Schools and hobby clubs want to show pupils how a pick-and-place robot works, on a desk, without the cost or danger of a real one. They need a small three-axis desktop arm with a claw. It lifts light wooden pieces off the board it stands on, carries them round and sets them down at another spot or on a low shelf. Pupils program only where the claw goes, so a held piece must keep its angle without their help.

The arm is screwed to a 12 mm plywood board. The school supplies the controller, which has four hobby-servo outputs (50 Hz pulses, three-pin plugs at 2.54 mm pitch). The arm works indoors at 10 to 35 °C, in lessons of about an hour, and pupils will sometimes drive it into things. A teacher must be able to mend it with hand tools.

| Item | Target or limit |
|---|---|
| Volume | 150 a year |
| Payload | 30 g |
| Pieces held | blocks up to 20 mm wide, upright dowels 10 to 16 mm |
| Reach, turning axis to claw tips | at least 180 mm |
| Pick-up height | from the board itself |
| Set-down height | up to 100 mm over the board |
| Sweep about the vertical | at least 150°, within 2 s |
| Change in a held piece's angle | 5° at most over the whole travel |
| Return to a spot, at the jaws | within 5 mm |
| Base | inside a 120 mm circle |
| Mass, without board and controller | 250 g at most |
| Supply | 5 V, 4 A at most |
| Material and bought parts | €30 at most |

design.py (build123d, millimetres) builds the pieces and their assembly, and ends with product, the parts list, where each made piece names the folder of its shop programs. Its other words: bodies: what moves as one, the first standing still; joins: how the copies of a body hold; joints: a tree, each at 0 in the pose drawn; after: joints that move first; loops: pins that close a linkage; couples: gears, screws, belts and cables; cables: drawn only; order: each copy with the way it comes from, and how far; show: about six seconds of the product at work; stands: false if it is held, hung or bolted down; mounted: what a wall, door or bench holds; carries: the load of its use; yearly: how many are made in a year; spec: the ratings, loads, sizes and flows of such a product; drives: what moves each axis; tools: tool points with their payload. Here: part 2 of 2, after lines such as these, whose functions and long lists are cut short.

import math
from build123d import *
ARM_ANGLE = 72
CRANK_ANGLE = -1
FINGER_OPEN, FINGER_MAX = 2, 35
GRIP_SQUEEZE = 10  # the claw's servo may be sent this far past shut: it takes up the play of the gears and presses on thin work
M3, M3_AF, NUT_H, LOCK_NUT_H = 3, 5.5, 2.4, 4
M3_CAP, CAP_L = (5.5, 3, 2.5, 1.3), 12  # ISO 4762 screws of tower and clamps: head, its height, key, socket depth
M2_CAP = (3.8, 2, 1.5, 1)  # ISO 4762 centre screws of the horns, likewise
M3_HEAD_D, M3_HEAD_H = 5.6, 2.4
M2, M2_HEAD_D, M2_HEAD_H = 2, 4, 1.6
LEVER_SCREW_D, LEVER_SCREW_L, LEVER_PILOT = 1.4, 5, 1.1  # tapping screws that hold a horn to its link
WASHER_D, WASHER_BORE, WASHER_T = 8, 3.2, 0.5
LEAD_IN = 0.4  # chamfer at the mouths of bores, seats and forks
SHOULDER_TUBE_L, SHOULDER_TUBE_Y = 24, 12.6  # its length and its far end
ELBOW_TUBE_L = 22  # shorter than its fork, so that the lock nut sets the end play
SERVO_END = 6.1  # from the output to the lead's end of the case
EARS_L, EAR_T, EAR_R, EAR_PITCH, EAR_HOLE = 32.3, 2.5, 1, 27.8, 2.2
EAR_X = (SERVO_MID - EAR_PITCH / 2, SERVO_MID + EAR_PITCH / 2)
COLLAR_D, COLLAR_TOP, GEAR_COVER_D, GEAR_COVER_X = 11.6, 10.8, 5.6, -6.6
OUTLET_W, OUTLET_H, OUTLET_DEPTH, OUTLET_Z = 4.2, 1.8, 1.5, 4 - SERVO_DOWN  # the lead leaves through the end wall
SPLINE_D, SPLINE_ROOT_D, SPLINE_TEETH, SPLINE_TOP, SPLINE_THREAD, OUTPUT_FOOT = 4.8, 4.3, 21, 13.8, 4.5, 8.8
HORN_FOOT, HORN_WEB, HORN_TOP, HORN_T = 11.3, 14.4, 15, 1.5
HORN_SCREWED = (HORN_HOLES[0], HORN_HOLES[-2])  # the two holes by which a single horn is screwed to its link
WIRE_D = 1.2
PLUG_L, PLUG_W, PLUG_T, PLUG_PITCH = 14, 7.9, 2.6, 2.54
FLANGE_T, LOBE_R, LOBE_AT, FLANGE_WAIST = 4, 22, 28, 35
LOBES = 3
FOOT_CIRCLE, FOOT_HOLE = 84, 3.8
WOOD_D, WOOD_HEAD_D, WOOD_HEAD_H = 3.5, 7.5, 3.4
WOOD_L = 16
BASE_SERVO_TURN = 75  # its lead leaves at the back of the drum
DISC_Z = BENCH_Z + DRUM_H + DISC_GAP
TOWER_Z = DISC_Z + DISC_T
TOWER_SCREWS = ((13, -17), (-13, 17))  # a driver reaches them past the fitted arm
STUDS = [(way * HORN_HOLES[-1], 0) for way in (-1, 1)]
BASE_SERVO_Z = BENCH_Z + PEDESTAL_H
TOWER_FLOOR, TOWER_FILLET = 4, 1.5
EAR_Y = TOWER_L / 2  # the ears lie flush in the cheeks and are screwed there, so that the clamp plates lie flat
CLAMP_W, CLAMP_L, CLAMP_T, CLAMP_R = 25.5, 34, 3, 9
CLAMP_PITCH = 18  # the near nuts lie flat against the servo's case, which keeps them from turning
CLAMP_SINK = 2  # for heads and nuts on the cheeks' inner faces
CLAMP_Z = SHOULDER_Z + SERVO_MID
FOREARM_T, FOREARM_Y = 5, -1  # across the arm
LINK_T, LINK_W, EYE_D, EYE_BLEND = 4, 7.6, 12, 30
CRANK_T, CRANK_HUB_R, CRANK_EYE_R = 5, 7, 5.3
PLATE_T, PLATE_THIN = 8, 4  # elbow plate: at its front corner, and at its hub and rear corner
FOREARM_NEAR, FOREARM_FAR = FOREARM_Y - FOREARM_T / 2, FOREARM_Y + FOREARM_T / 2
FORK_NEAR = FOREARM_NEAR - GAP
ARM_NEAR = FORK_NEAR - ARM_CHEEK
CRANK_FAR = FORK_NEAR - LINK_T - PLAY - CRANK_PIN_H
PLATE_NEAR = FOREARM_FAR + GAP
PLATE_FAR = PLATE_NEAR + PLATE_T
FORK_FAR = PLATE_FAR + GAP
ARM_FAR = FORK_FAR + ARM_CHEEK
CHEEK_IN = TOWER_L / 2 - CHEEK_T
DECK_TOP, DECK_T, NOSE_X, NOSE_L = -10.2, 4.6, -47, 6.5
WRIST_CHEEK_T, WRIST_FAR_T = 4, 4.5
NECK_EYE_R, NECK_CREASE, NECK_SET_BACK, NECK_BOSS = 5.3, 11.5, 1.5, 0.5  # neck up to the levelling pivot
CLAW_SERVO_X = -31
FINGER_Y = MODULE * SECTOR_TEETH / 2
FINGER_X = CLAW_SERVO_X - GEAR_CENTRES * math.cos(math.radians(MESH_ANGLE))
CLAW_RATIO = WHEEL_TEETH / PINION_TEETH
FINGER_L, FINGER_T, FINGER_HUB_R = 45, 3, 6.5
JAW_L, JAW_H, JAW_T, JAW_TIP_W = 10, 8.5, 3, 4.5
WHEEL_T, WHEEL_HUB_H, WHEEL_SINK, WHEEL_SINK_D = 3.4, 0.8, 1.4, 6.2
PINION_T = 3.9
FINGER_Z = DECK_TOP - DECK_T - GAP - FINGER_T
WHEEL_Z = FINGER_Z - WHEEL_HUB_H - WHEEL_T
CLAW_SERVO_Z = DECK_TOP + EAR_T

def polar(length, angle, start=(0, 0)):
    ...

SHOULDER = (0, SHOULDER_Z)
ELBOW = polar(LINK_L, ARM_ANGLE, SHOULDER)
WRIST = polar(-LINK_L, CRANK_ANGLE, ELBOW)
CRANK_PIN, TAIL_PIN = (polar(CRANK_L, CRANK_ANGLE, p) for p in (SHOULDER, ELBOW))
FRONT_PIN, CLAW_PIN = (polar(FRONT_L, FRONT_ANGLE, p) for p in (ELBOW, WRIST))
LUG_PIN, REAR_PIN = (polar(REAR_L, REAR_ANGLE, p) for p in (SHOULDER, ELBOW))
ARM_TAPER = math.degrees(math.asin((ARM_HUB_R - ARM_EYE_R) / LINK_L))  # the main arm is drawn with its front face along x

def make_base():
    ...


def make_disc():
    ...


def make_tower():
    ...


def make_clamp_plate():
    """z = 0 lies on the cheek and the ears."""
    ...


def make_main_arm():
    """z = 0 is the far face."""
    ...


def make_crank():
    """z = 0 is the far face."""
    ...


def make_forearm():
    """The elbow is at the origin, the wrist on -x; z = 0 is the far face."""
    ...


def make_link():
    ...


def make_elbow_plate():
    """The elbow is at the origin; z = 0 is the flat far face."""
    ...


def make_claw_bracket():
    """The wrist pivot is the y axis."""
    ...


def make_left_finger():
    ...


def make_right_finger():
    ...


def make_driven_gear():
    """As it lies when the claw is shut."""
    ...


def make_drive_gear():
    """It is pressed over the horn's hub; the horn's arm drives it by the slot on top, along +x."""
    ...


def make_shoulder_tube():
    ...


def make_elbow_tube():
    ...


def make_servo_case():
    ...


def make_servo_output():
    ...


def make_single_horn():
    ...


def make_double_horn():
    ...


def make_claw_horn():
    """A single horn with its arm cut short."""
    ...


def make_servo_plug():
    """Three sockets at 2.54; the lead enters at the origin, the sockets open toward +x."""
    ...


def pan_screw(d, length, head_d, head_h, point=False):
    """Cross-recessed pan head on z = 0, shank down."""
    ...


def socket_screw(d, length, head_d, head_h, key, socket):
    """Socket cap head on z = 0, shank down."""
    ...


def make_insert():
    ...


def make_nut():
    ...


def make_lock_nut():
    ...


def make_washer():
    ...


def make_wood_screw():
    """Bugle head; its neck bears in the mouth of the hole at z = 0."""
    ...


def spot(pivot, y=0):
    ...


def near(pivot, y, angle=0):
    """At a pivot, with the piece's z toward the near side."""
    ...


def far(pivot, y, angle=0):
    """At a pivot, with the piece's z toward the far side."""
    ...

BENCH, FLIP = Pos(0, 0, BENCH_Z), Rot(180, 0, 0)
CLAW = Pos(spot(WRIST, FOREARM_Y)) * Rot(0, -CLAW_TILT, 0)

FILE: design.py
LEFT_PIVOT, RIGHT_PIVOT = (CLAW * Pos(FINGER_X, y, 0) for y in (-FINGER_Y, FINGER_Y))
BASE_SERVO, BASE_HORN = Pos(0, 0, BASE_SERVO_Z) * Rot(0, 0, BASE_SERVO_TURN), Pos(0, 0, BASE_SERVO_Z)
SHOULDER_SERVO, SHOULDER_HORN = near(SHOULDER, EAR_Y, 90), near(SHOULDER, EAR_Y, ARM_ANGLE + 180)
ELBOW_SERVO, ELBOW_HORN = far(SHOULDER, -EAR_Y, 90), far(SHOULDER, -EAR_Y, CRANK_ANGLE)
CLAW_SERVO = CLAW * Pos(CLAW_SERVO_X, 0, CLAW_SERVO_Z) * Rot(0, 180, 0)
CLAMP_SPOTS = [(x, CLAMP_Z) for x in (-CLAMP_PITCH / 2, CLAMP_PITCH / 2)]
WRIST_NEAR, WRIST_FAR = FORK_NEAR - WRIST_CHEEK_T, PLATE_NEAR + WRIST_FAR_T
NECK_NEAR = PLATE_NEAR - NECK_BOSS
LINK_FAR = FORK_FAR + LINK_T
ELBOW_TUBE_Y = (ARM_NEAR + ARM_FAR + ELBOW_TUBE_L) / 2
UNDER_HORN = Pos(0, 0, HORN_TOP - HORN_T) * FLIP

# Plugs, where they lie until the buyer's controller takes them
BASE_PLUG = BENCH * Pos(16, 78, PLUG_T / 2) * Rot(0, 0, 110)
SHOULDER_PLUG = BENCH * Pos(24.5, 34, 36.5) * Rot(0, 15, 0) * Rot(60, 0, 0)
ELBOW_PLUG = Pos(-22.3, 20, TOWER_Z + PLUG_L) * Rot(0, 0, 25) * Rot(0, 90, 0)
CLAW_PLUG = BENCH * Pos(-44.5, -5, 7.7) * Rot(0, 0, 64) * Rot(0, 28, 0)

if __name__ == "__main__":
    link, clamp_plate = make_link(), make_clamp_plate()
    servo_case, servo_output, single_horn, servo_plug = make_servo_case(), make_servo_output(), make_single_horn(), make_servo_plug()
    nut, lock_nut, washer, insert = make_nut(), make_lock_nut(), make_washer(), make_insert()
    cap_screw, horn_screw, wood_screw = socket_screw(M3, CAP_L, *M3_CAP), socket_screw(M2, 4, *M2_CAP), make_wood_screw()
    short_screw, long_screw, elbow_screw = (pan_screw(M3, length, M3_HEAD_D, M3_HEAD_H) for length in (16, 20, 30))
    disc_screw = pan_screw(M2, 6, M2_HEAD_D, M2_HEAD_H)
    ear_screw, lever_screw = pan_screw(M2, 7, 3.8, 1.65, point=True), pan_screw(LEVER_SCREW_D, LEVER_SCREW_L, 2.7, 1.15, point=True)
    assembly = Compound(children=[
        BENCH * make_base(),  # Base-1
        Pos(0, 0, DISC_Z) * make_disc(),  # Disc-1
        Pos(0, 0, TOWER_Z) * make_tower(),  # Tower-1
        near((0, CLAMP_Z), -EAR_Y) * clamp_plate,  # Clamp plate-1
        far((0, CLAMP_Z), EAR_Y) * Rot(0, 0, 180) * clamp_plate,  # Clamp plate-2
        near(SHOULDER, ARM_FAR, ARM_ANGLE - ARM_TAPER) * make_main_arm(),  # Main arm-1
        near(SHOULDER, CRANK_FAR, CRANK_ANGLE) * make_crank(),  # Crank-1
        near(ELBOW, FOREARM_FAR, CRANK_ANGLE) * make_forearm(),  # Forearm-1
        near(ELBOW, PLATE_FAR) * make_elbow_plate(),  # Elbow plate-1
        near(CRANK_PIN, FORK_NEAR, ARM_ANGLE) * link,  # Link-1
        far(LUG_PIN, FORK_FAR, ARM_ANGLE) * link,  # Link-2
        far(CLAW_PIN, FORK_FAR, CRANK_ANGLE) * link,  # Link-3
        CLAW * make_claw_bracket(),  # Claw bracket-1
        LEFT_PIVOT * Pos(0, 0, FINGER_Z) * Rot(0, 0, FINGER_OPEN) * make_left_finger(),  # Left finger-1
        RIGHT_PIVOT * Pos(0, 0, FINGER_Z) * Rot(0, 0, -FINGER_OPEN) * make_right_finger(),  # Right finger-1
        LEFT_PIVOT * Pos(0, 0, WHEEL_Z) * Rot(0, 0, FINGER_OPEN) * make_driven_gear(),  # Driven gear-1
        CLAW_SERVO * Pos(0, 0, HORN_TOP - PINION_T) * make_drive_gear(),  # Drive gear-1
        near(SHOULDER, SHOULDER_TUBE_Y) * make_shoulder_tube(),  # Shoulder tube-1
        near(ELBOW, ELBOW_TUBE_Y) * make_elbow_tube(),  # Elbow tube-1
        # Servos in the order base, shoulder, elbow, claw
        *[place * servo_case for place in (BASE_SERVO, SHOULDER_SERVO, ELBOW_SERVO, CLAW_SERVO)],  # Servo case
        *[place * servo_output for place in (BASE_HORN, SHOULDER_HORN, ELBOW_HORN, CLAW_SERVO)],  # Servo output
        *[place * servo_plug for place in (BASE_PLUG, SHOULDER_PLUG, ELBOW_PLUG, CLAW_PLUG)],  # Servo plug
        BASE_HORN * make_double_horn(),  # Double horn-1
        *[place * single_horn for place in (SHOULDER_HORN, ELBOW_HORN)],  # Single horn
        CLAW_SERVO * make_claw_horn(),  # Claw horn-1
        Pos(0, 0, TOWER_Z) * disc_screw,  # Disc screw-1
        # The shoulder's horn has no centre screw: the middle lug holds the main arm, and with it the horn, on the spline
        *[place * Pos(0, 0, HORN_WEB) * horn_screw for place in (ELBOW_HORN, CLAW_SERVO)],  # Horn screw
        *[BASE_HORN * Pos(*at) * UNDER_HORN * lever_screw for at in STUDS],  # Lever screw
        *[place * Pos(r, 0) * UNDER_HORN * lever_screw for place in (SHOULDER_HORN, ELBOW_HORN) for r in HORN_SCREWED],  # Lever screw
        *[BASE_SERVO * Pos(x, 0, EAR_T) * ear_screw for x in EAR_X],  # Ear screw
        *[place * Pos(x, 0, 0) * FLIP * ear_screw for place in (SHOULDER_SERVO, ELBOW_SERVO, CLAW_SERVO) for x in EAR_X],  # Ear screw
        *[BENCH * Pos(*polar(FOOT_CIRCLE / 2, 360 * k / LOBES), FLANGE_T) * wood_screw for k in range(LOBES)],  # Wood screw
        # Clamps: the near screws are driven from inside, the far ones from outside
        *[far(at, -CHEEK_IN - CLAMP_SINK) * cap_screw for at in CLAMP_SPOTS],  # Cap screw
        *[far(at, EAR_Y + CLAMP_T) * cap_screw for at in CLAMP_SPOTS],  # Cap screw
        *[near(at, y, 30) * nut for y in (-EAR_Y - CLAMP_T, CHEEK_IN + CLAMP_SINK) for at in CLAMP_SPOTS],  # Nut
        # Elbow: the lock nut closes the fork on forearm and elbow plate
        far(ELBOW, ARM_FAR + WASHER_T) * elbow_screw,  # Elbow screw-1
        *[far(ELBOW, y) * washer for y in (ARM_FAR, ARM_NEAR - WASHER_T)],  # Washer
        near(ELBOW, ARM_NEAR - WASHER_T, 30) * lock_nut,  # Lock nut-1
        # Crank pin
        far(CRANK_PIN, FORK_NEAR) * short_screw,  # Short pivot screw-1
        near(CRANK_PIN, CRANK_FAR - CRANK_T) * washer,  # Washer-3
        near(CRANK_PIN, CRANK_FAR - CRANK_T - WASHER_T) * lock_nut,  # Lock nut-2
        # Tail pin
        far(TAIL_PIN, FOREARM_FAR) * short_screw,  # Short pivot screw-2
        *[near(TAIL_PIN, y) * washer for y in (FOREARM_NEAR, FORK_NEAR - LINK_T)],  # Washer
        near(TAIL_PIN, FORK_NEAR - LINK_T - WASHER_T, 30) * lock_nut,  # Lock nut-3
        # Rear corner of the elbow plate
        near(REAR_PIN, PLATE_FAR - PLATE_THIN) * short_screw,  # Short pivot screw-3
        *[far(REAR_PIN, y) * washer for y in (PLATE_FAR, LINK_FAR)],  # Washer
        far(REAR_PIN, LINK_FAR + WASHER_T) * lock_nut,  # Lock nut-4
        # Tower's rear lug
        near(LUG_PIN, FORK_FAR - WASHER_T) * short_screw,  # Short pivot screw-4
        near(LUG_PIN, FORK_FAR) * washer,  # Washer-8
        far(LUG_PIN, CHEEK_IN) * lock_nut,  # Lock nut-5
        # Front corner of the elbow plate
        near(FRONT_PIN, PLATE_NEAR - WASHER_T) * long_screw,  # Long pivot screw-1
        *[far(FRONT_PIN, y) * washer for y in (PLATE_NEAR - WASHER_T, PLATE_FAR, LINK_FAR)],  # Washer
        far(FRONT_PIN, LINK_FAR + WASHER_T) * lock_nut,  # Lock nut-6
        # Wrist
        far(WRIST, WRIST_FAR) * long_screw,  # Long pivot screw-2
        near(WRIST, WRIST_NEAR) * washer,  # Washer-12
        near(WRIST, WRIST_NEAR - WASHER_T, 15) * lock_nut,  # Lock nut-7
        # Claw's levelling pivot
        far(CLAW_PIN, LINK_FAR) * long_screw,  # Long pivot screw-3
        near(CLAW_PIN, NECK_NEAR) * washer,  # Washer-13
        near(CLAW_PIN, NECK_NEAR - WASHER_T) * lock_nut,  # Lock nut-8
        # Finger pivots
        LEFT_PIVOT * Pos(0, 0, WHEEL_Z + WHEEL_SINK) * FLIP * long_screw,  # Long pivot screw-4
        RIGHT_PIVOT * Pos(0, 0, FINGER_Z - WASHER_T) * FLIP * short_screw,  # Short pivot screw-5
        RIGHT_PIVOT * Pos(0, 0, FINGER_Z - WASHER_T) * washer,  # Washer-14
        *[place * Pos(0, 0, DECK_TOP) * lock_nut for place in (LEFT_PIVOT, RIGHT_PIVOT)],  # Lock nut
        # Tower on the disc
        *[Pos(*at, TOWER_Z + TOWER_FLOOR) * cap_screw for at in TOWER_SCREWS],  # Cap screw
        *[Pos(*at, TOWER_Z) * insert for at in TOWER_SCREWS],  # Insert
    ])


def copies(piece, *numbers):
    return [f"{piece}-{n}" for n in numbers]


def point(place, x=0, y=0, z=0):
    return list((place * Pos(x, y, z)).position)


def way(place, x=0, y=0, z=0):
    return list(Vector(point(place, x, y, z)) - place.position)


def lead(servo, body, leaves, route, plug, plug_body):
    """A servo's flat lead, as its three wires: from the outlet in the case, along the route (heights over the bench), into the plug."""
    bodies = [body, *(b for b, _ in route), plug_body]
    spots = [Vector(point(servo, SERVO_END - WIRE_D / 2, 0, OUTLET_Z)), *(Vector(point(BENCH, *p)) for _, p in route), plug.position]
    ways = [Vector(way(servo, *leaves)).normalized(), *(((b - a).normalized() + (c - b).normalized()).normalized() for a, b, c in zip(spots, spots[1:], spots[2:])), Vector(way(plug, 1))]
    sides = [Vector(way(servo, 0, 1))]
    for ahead in ways[1:]:
        sides.append((sides[-1] - ahead * sides[-1].dot(ahead)).normalized())
    twist = (sides[-1].get_signed_angle(Vector(way(plug, 0, 1)), ways[-1]) + 90) % 180 - 90
    sides = [side.rotate(Axis((0, 0, 0), ahead), twist * k / (len(ways) - 1)) for k, (side, ahead) in enumerate(zip(sides, ways))]
    return [{"d": WIRE_D, "finish": finish, "through": [[b, list(p + side * k * WIRE_D), list(ahead)] for b, p, side, ahead in zip(bodies, spots, sides, ways)]}
            for k, finish in ((-1, "#f28c1e plastic"), (0, "#d42a14 plastic"), (1, "#5a2e1c plastic"))]


PRINTED = ("Base", "Disc", "Tower", "Clamp plate", "Main arm", "Crank", "Forearm", "Elbow plate", "Link", "Claw bracket", "Left finger", "Right finger", "Driven gear", "Drive gear")
SERVO = "hobby servo micro 13 g, metal gears, 0.18 N m"
SERVO_DRIVE = {"rated": 0.09, "peak": 0.18, "speed": 600, "brake": False}  # peak is the stall torque at 4.8 V; half of it in steady use
PITCH_AXIS = [0, -1, 0]
NEAR, FAR, ABOVE, BELOW = [0, -1, 0], [0, 1, 0], [0, 0, 1], [0, 0, -1]
CLAW_UP, CLAW_DOWN = way(CLAW, z=1), way(CLAW, z=-1)
ARM_WAY = list(spot(polar(1, ARM_ANGLE)))
GRIP_RANGE = [-FINGER_OPEN * CLAW_RATIO - GRIP_SQUEEZE, (FINGER_MAX - FINGER_OPEN) * CLAW_RATIO]


def put(names, side, travel=30):
    return {"put": [names] if isinstance(names, str) else names, "from": side, "travel": travel}


product = {
    "name": "Printed three-axis servo arm with claw",
    "yearly": 150,
    "pieces": {
        **{name: {"folder": name.lower().replace(" ", "_"), "material": "PLA", "finish": "#9ba9c2 plastic"} for name in PRINTED},
        "Shoulder tube": {"folder": "shoulder_tube", "material": "brass C260", "finish": "brass"},
        "Elbow tube": {"folder": "elbow_tube", "material": "brass C260", "finish": "brass"},
        "Servo case": {"bought": SERVO, "material": "pa6, glass-filled", "finish": "black plastic", "grams": 12.7},
        "Servo output": {"bought": SERVO, "material": "brass", "finish": "brass", "grams": 0.7,
                         "threads": [{"male": False, "d": M2, "pitch": 0.4, "from": [0, 0, SPLINE_TOP], "to": [0, 0, SPLINE_TOP - SPLINE_THREAD]}]},
        "Single horn": {"bought": "single-arm horn, 21 teeth, 16 mm", "material": "pom", "finish": "black plastic", "grams": 0.3},
        "Claw horn": {"bought": "single-arm horn, 21 teeth, 16 mm, arm cut to 12 mm", "material": "pom", "finish": "black plastic", "grams": 0.3},
        "Double horn": {"bought": "double-arm horn, 21 teeth, 32 mm", "material": "pom", "finish": "black plastic", "grams": 0.4},
        "Servo plug": {"bought": "JR plug, 3 contacts, 2.54 mm, 3 A", "material": "pa6", "finish": "black plastic", "grams": 0.4},
        "Disc screw": {"bought": "ISO7045 M2x6"},
        "Horn screw": {"bought": "ISO4762 M2x4"},
        "Lever screw": {"bought": "TAPPING 1.4x5"},
        "Ear screw": {"bought": "TAPPING 2x7"},
        "Wood screw": {"bought": "drywall screw 3.5 x 16, bugle head", "material": "steel", "finish": "blackened steel", "grams": 1.2,
                       "threads": [{"male": True, "d": WOOD_D, "pitch": -1.6, "from": [0, 0, -LEAD_IN], "to": [0, 0, WOOD_HEAD_H - WOOD_L]}]},
        "Cap screw": {"bought": "ISO4762 M3x12", "finish": "zinc steel"},
        "Insert": {"bought": "INSERT M3x4"},
        "Short pivot screw": {"bought": "ISO7045 M3x16"},
        "Long pivot screw": {"bought": "ISO7045 M3x20"},
        "Elbow screw": {"bought": "ISO7045 M3x30"},
        "Nut": {"bought": "ISO4032 M3"},
        "Lock nut": {"bought": "ISO10511 M3"},
        "Washer": {"bought": "plain washer 3.2 x 8 x 0.5", "material": "steel", "finish": "zinc steel", "grams": 0.17},
    },
    # Tubes, pivot screws and washers are free to turn; each is listed with one of the bodies that it joins
    # The plugs lie loose, and are listed with what they lie on
    "bodies": {
        "base": ["Base-1"],
        "turret": ["Disc-1", "Tower-1", "Double horn-1", "Servo output-1", "Disc screw-1", "Shoulder tube-1", "Short pivot screw-4", "Lock nut-5", "Washer-8", *copies("Insert", 1, 2), *copies("Lever screw", 1, 2),
                   *copies("Clamp plate", 1, 2), *copies("Servo case", 2, 3), *copies("Ear screw", 3, 4, 5, 6), *copies("Servo plug", 2, 3), *copies("Cap screw", *range(1, 7)), *copies("Nut", 1, 2, 3, 4)],
        "main arm": ["Main arm-1", "Servo output-2", "Single horn-1", *copies("Lever screw", 3, 4), "Elbow tube-1", "Elbow screw-1", "Lock nut-1", *copies("Washer", 1, 2)],
        "crank": ["Crank-1", "Servo output-3", "Single horn-2", "Horn screw-1", *copies("Lever screw", 5, 6), "Short pivot screw-1", "Lock nut-2", "Washer-3"],
        "drive link": ["Link-1"],
        "forearm": ["Forearm-1", "Short pivot screw-2", "Lock nut-3", *copies("Washer", 4, 5)],
        "rear link": ["Link-2"],
        "elbow plate": ["Elbow plate-1", "Short pivot screw-3", "Long pivot screw-1", *copies("Lock nut", 4, 6), *copies("Washer", 6, 7, 9, 10, 11)],
        "upper link": ["Link-3"],
        "claw": ["Claw bracket-1", "Servo case-4", "Short pivot screw-5", *copies("Ear screw", 7, 8), *copies("Long pivot screw", 2, 3, 4), *copies("Lock nut", 7, 8, 9, 10), *copies("Washer", 12, 13, 14)],
        "drive gear": ["Drive gear-1", "Servo output-4", "Claw horn-1", "Horn screw-2"],
        "left finger": ["Left finger-1", "Driven gear-1"],
        "right finger": ["Right finger-1"],
    },
    # The inserts are pressed in hot; the wheel's hub and pegs take cyanoacrylate
    "joins": [["Drive gear-1", "Claw horn-1", "press"], ["Driven gear-1", "Left finger-1", "glue"], *[[name, "Disc-1", "press"] for name in copies("Insert", 1, 2)]],
    "joints": [
        {"name": "base", "type": "hinge", "on": "base", "moves": "turret", "at": [0, 0, DISC_Z], "axis": ABOVE, "range": [-90, 90]},
        # Shoulder and elbow limit each other: the controller keeps elbow less shoulder between -83 and 35, and the claw off the bench
        {"name": "shoulder", "type": "hinge", "on": "turret", "moves": "main arm", "at": spot(SHOULDER), "axis": PITCH_AXIS, "range": [-17, 90], "after": {"elbow": 10}},
        {"name": "elbow", "type": "hinge", "on": "turret", "moves": "crank", "at": spot(SHOULDER, CRANK_FAR), "axis": PITCH_AXIS, "range": [-22, 68], "after": {"shoulder": 48}},
        {"name": "forearm pivot", "type": "hinge", "on": "main arm", "moves": "forearm", "at": spot(ELBOW, FOREARM_Y), "axis": PITCH_AXIS},
        {"name": "crank pin", "type": "hinge", "on": "crank", "moves": "drive link", "at": spot(CRANK_PIN, FORK_NEAR), "axis": PITCH_AXIS},
        {"name": "plate pivot", "type": "hinge", "on": "main arm", "moves": "elbow plate", "at": spot(ELBOW, PLATE_FAR), "axis": PITCH_AXIS},
        {"name": "lug pin", "type": "hinge", "on": "turret", "moves": "rear link", "at": spot(LUG_PIN, LINK_FAR), "axis": PITCH_AXIS},
        {"name": "wrist", "type": "hinge", "on": "forearm", "moves": "claw", "at": spot(WRIST, FOREARM_Y), "axis": PITCH_AXIS},
        {"name": "front pin", "type": "hinge", "on": "elbow plate", "moves": "upper link", "at": spot(FRONT_PIN, FORK_FAR), "axis": PITCH_AXIS},
        {"name": "grip", "type": "hinge", "on": "claw", "moves": "drive gear", "at": point(CLAW_SERVO, z=COLLAR_TOP), "axis": CLAW_DOWN, "range": GRIP_RANGE},
        {"name": "left finger", "type": "hinge", "on": "claw", "moves": "left finger", "at": point(LEFT_PIVOT, z=FINGER_Z), "axis": CLAW_UP},
        {"name": "right finger", "type": "hinge", "on": "claw", "moves": "right finger", "at": point(RIGHT_PIVOT, z=FINGER_Z), "axis": CLAW_UP},
    ],
    "loops": [
        {"between": ["drive link", "forearm"], "at": spot(TAIL_PIN, FORK_NEAR), "axis": PITCH_AXIS},
        {"between": ["rear link", "elbow plate"], "at": spot(REAR_PIN, FORK_FAR), "axis": PITCH_AXIS},
        {"between": ["upper link", "claw"], "at": spot(CLAW_PIN, FORK_FAR), "axis": PITCH_AXIS},
    ],
    "couples": [
        {"follows": "left finger", "drive": "grip", "ratio": 1 / CLAW_RATIO, "between": ["Driven gear-1", "Drive gear-1"]},
        {"follows": "right finger", "drive": "left finger", "ratio": -1, "between": ["Right finger-1", "Left finger-1"]},
    ],
    "drives": [{"joint": joint, "by": [f"Servo case-{n}", f"Servo output-{n}"], **SERVO_DRIVE} for n, joint in enumerate(("base", "shoulder", "elbow", "grip"), 1)],
    "tools": [{"on": "Claw bracket-1", "at": point(CLAW, FINGER_X - FINGER_L + JAW_L / 2, 0, FINGER_Z + JAW_H / 2), "payload_kg": 0.03}],
    # One supply rail: 5 V, 4 A, from the buyer's controller, whose switch in that rail is the stop; a servo draws 0.8 A at stall.
    # Each servo holds its own driver and potentiometer. Its lead (brown ground, red supply, orange 50 Hz pulse) ends in a keyed 3 A plug:
    # plug 1 base, plug 2 shoulder, plug 3 elbow, plug 4 claw. There are no brakes, outside encoders, sensors or fans.
    # Each lead is 250 long and hangs free; in use it is plugged into the controller through a 150 long extension from the box, with a self-resetting fuse in its red wire. They are drawn shorter, unplugged, and tied to bodies
    "cables": [
        *lead(BASE_SERVO, "base", (1, 0, 0), [("base", (*polar(r, BASE_SERVO_TURN), z)) for r, z in ((15, 7), (31, 8), (40, 8), (58, 1.5))], BASE_PLUG, "base"),
        *lead(SHOULDER_SERVO, "turret", (1, 0, 0), [("turret", p) for p in ((2, 40, 75), (12, 37, 82), (20, 33, 84), (27, 31, 80), (35, 27, 75), (42, 17, 75), (37, 6, 76.5), (27, 4, 73), (18, 3, 67),
                                                                      (15, 3, 57), (21, 4, 49.5), (31, 7, 51.5), (34, 17, 56), (28, 28, 56), (20, 33, 50), (18.5, 34, 41))], SHOULDER_PLUG, "turret"),
        *lead(ELBOW_SERVO, "turret", (1, 0, 0), [("turret", (2.2, -39, 77)), *(("main arm", p) for p in ((17, -10, 86), (20, 10, 85), (12, 18.5, 83.5), (-5, 18, 79.5))), ("turret", (-16, 17.5, 68))], ELBOW_PLUG, "turret"),
        *lead(CLAW_SERVO, "claw", (1, 0, -0.8), [("claw", (-95, -1, 146.5)), ("claw", (-91.5, -1.5, 153)), ("claw", (-82, -3, 160)), ("claw", (-64, -10, 163.5)), ("claw", (-51, -15, 156)),
                                                 ("forearm", (-25, -20, 99)), ("base", (-57, -16, 33)), ("base", (-53, -15, 18))], CLAW_PLUG, "base"),
    ],
    # Each servo is centred before its horn goes on; each pivot's lock nut is run down and backed off until the link just swings freely
    "order": [
        put("Base-1", ABOVE),
        put(copies("Wood screw", 1, 2, 3), ABOVE, 40),
        # The base servo is lowered beside its pedestal and slid in, its lead into the slot
        {"put": ["Servo case-1", "Servo output-1"], "path": [[0, 0, 0.5], way(BASE_SERVO, y=-9), [0, 0, 35]]},
        put(copies("Ear screw", 1, 2), ABOVE),
        {"group": "disc", "steps": [put("Disc-1", ABOVE), put(copies("Insert", 1, 2), ABOVE), put("Double horn-1", BELOW), put(copies("Lever screw", 1, 2), BELOW)]},
        put("@disc", ABOVE),
        put("Disc screw-1", ABOVE),
        put("Tower-1", ABOVE),
        put(copies("Cap screw", 5, 6), ABOVE, 50),
        # The elbow servo's clamp and the crank's centre screw are driven through the empty far cheek
        put(["Servo case-3", "Servo output-3"], NEAR),
        put(copies("Ear screw", 5, 6), NEAR),
        put("Clamp plate-1", NEAR),
        {"put": copies("Cap screw", 1, 2), "path": [[0, 14.5, 0], [0, 0, 40]]},
        put(copies("Nut", 1, 2), NEAR),
        {"group": "crank", "steps": [put("Crank-1", FAR), put("Single horn-2", NEAR), put(copies("Lever screw", 5, 6), NEAR)]},
        {"put": ["@crank"], "path": [[0, 4, 0], [0, 0, 30]]},
        put("Horn screw-1", FAR, 50),
        # The tube and the shoulder's horn go in through the far window; the servo follows, its spline into the horn
        put("Main arm-1", ARM_WAY, 45),
        put("Shoulder tube-1", FAR, 45),
        put("Single horn-1", FAR),
        put(copies("Lever screw", 3, 4), FAR),
        {"put": copies("Nut", 3, 4), "path": [[0, -3, 0], [0, 0, 40]]},
        put(["Servo case-2", "Servo output-2"], FAR),
        put(copies("Ear screw", 3, 4), FAR),
        put("Clamp plate-2", FAR),
        put(copies("Cap screw", 3, 4), FAR),
        # Elbow plate and forearm take their links on the bench, each washer on a standing screw
        {"group": "elbow plate", "steps": [
            put("Elbow plate-1", ABOVE), put("Washer-9", NEAR), put(["Short pivot screw-3", "Long pivot screw-1"], NEAR),
            put(copies("Washer", 6, 10), FAR), put(copies("Link", 2, 3), FAR), put(copies("Washer", 7, 11), FAR), put(copies("Lock nut", 4, 6), FAR),
        ]},
        put("@elbow plate", ARM_WAY, 110),
        put("Washer-8", NEAR), put("Short pivot screw-4", NEAR, 40), put("Lock nut-5", FAR),
        {"group": "forearm", "steps": [put("Forearm-1", ABOVE), put("Short pivot screw-2", FAR), put("Washer-4", NEAR), put("Link-1", NEAR), put("Washer-5", NEAR), put("Lock nut-3", NEAR)]},
        put("@forearm", [1, 0, 0], 130),
        # Elbow and crank pin
        put("Elbow tube-1", FAR),
        put("Washer-1", FAR), put("Elbow screw-1", FAR, 40), put("Washer-2", NEAR), put("Lock nut-1", NEAR),
        put("Short pivot screw-1", FAR), put("Washer-3", NEAR), put("Lock nut-2", NEAR),
        {"group": "left finger", "steps": [put("Left finger-1", CLAW_UP), put("Driven gear-1", CLAW_DOWN)]},
        {"group": "pinion", "steps": [put("Drive gear-1", CLAW_UP), put("Claw horn-1", CLAW_DOWN)]},
        {"group": "claw", "steps": [
            put("Claw bracket-1", CLAW_UP),
            put("Right finger-1", CLAW_DOWN), put("Washer-14", CLAW_DOWN), put("Short pivot screw-5", CLAW_DOWN), {"put": ["Lock nut-10"], "path": [way(CLAW, z=10), [0, 20, 0]]},
            put("@left finger", CLAW_DOWN), put("Long pivot screw-4", CLAW_DOWN), put("Lock nut-9", CLAW_UP),
            # The servo goes in under the neck's eye, from the front
            {"put": ["Servo case-4", "Servo output-4"], "path": [way(CLAW, z=4.6), way(CLAW, x=-0.5), way(CLAW, z=4), way(CLAW, x=-3), way(CLAW, z=3.2), way(CLAW, x=-5), way(CLAW, z=25)]},
            put(copies("Ear screw", 7, 8), CLAW_UP, 40),
            put("@pinion", CLAW_DOWN), put("Horn screw-2", CLAW_DOWN),
        ]},
        put("@claw", [-1, 0, 0]),
        put("Long pivot screw-2", FAR), put("Washer-12", NEAR), put("Lock nut-7", NEAR),
        put("Long pivot screw-3", FAR), put("Washer-13", NEAR), put("Lock nut-8", NEAR),
        put(copies("Servo plug", 1, 3, 4), ABOVE, 10), put("Servo plug-2", [1, 0, 0]),
    ],
    "show": [
        {"move": {"base": -50, "shoulder": 30, "elbow": 15, "grip": 56}, "seconds": 1.1},
        {"move": {"shoulder": 74, "elbow": 66}, "seconds": 0.8},
        {"move": {"grip": 16}, "seconds": 0.4},
        {"move": {"shoulder": 15, "elbow": -10}, "seconds": 0.9},
        {"move": {"base": 55}, "seconds": 1},
        {"move": {"shoulder": 74, "elbow": 66}, "seconds": 0.9},
        {"move": {"grip": 56}, "seconds": 0.4},
        {"move": {"base": 0, "shoulder": 0, "elbow": 0, "grip": 0}, "seconds": 1.1},
    ],
    "carries": [{"on": ["Left finger-1", "Right finger-1"], "newtons": 0.3}],
    "stands": False,
    "mounted": ["Base-1", *copies("Wood screw", 1, 2, 3)],
    "spec": {"grams": 200, "volts": 5},  # the mass is an estimate
}
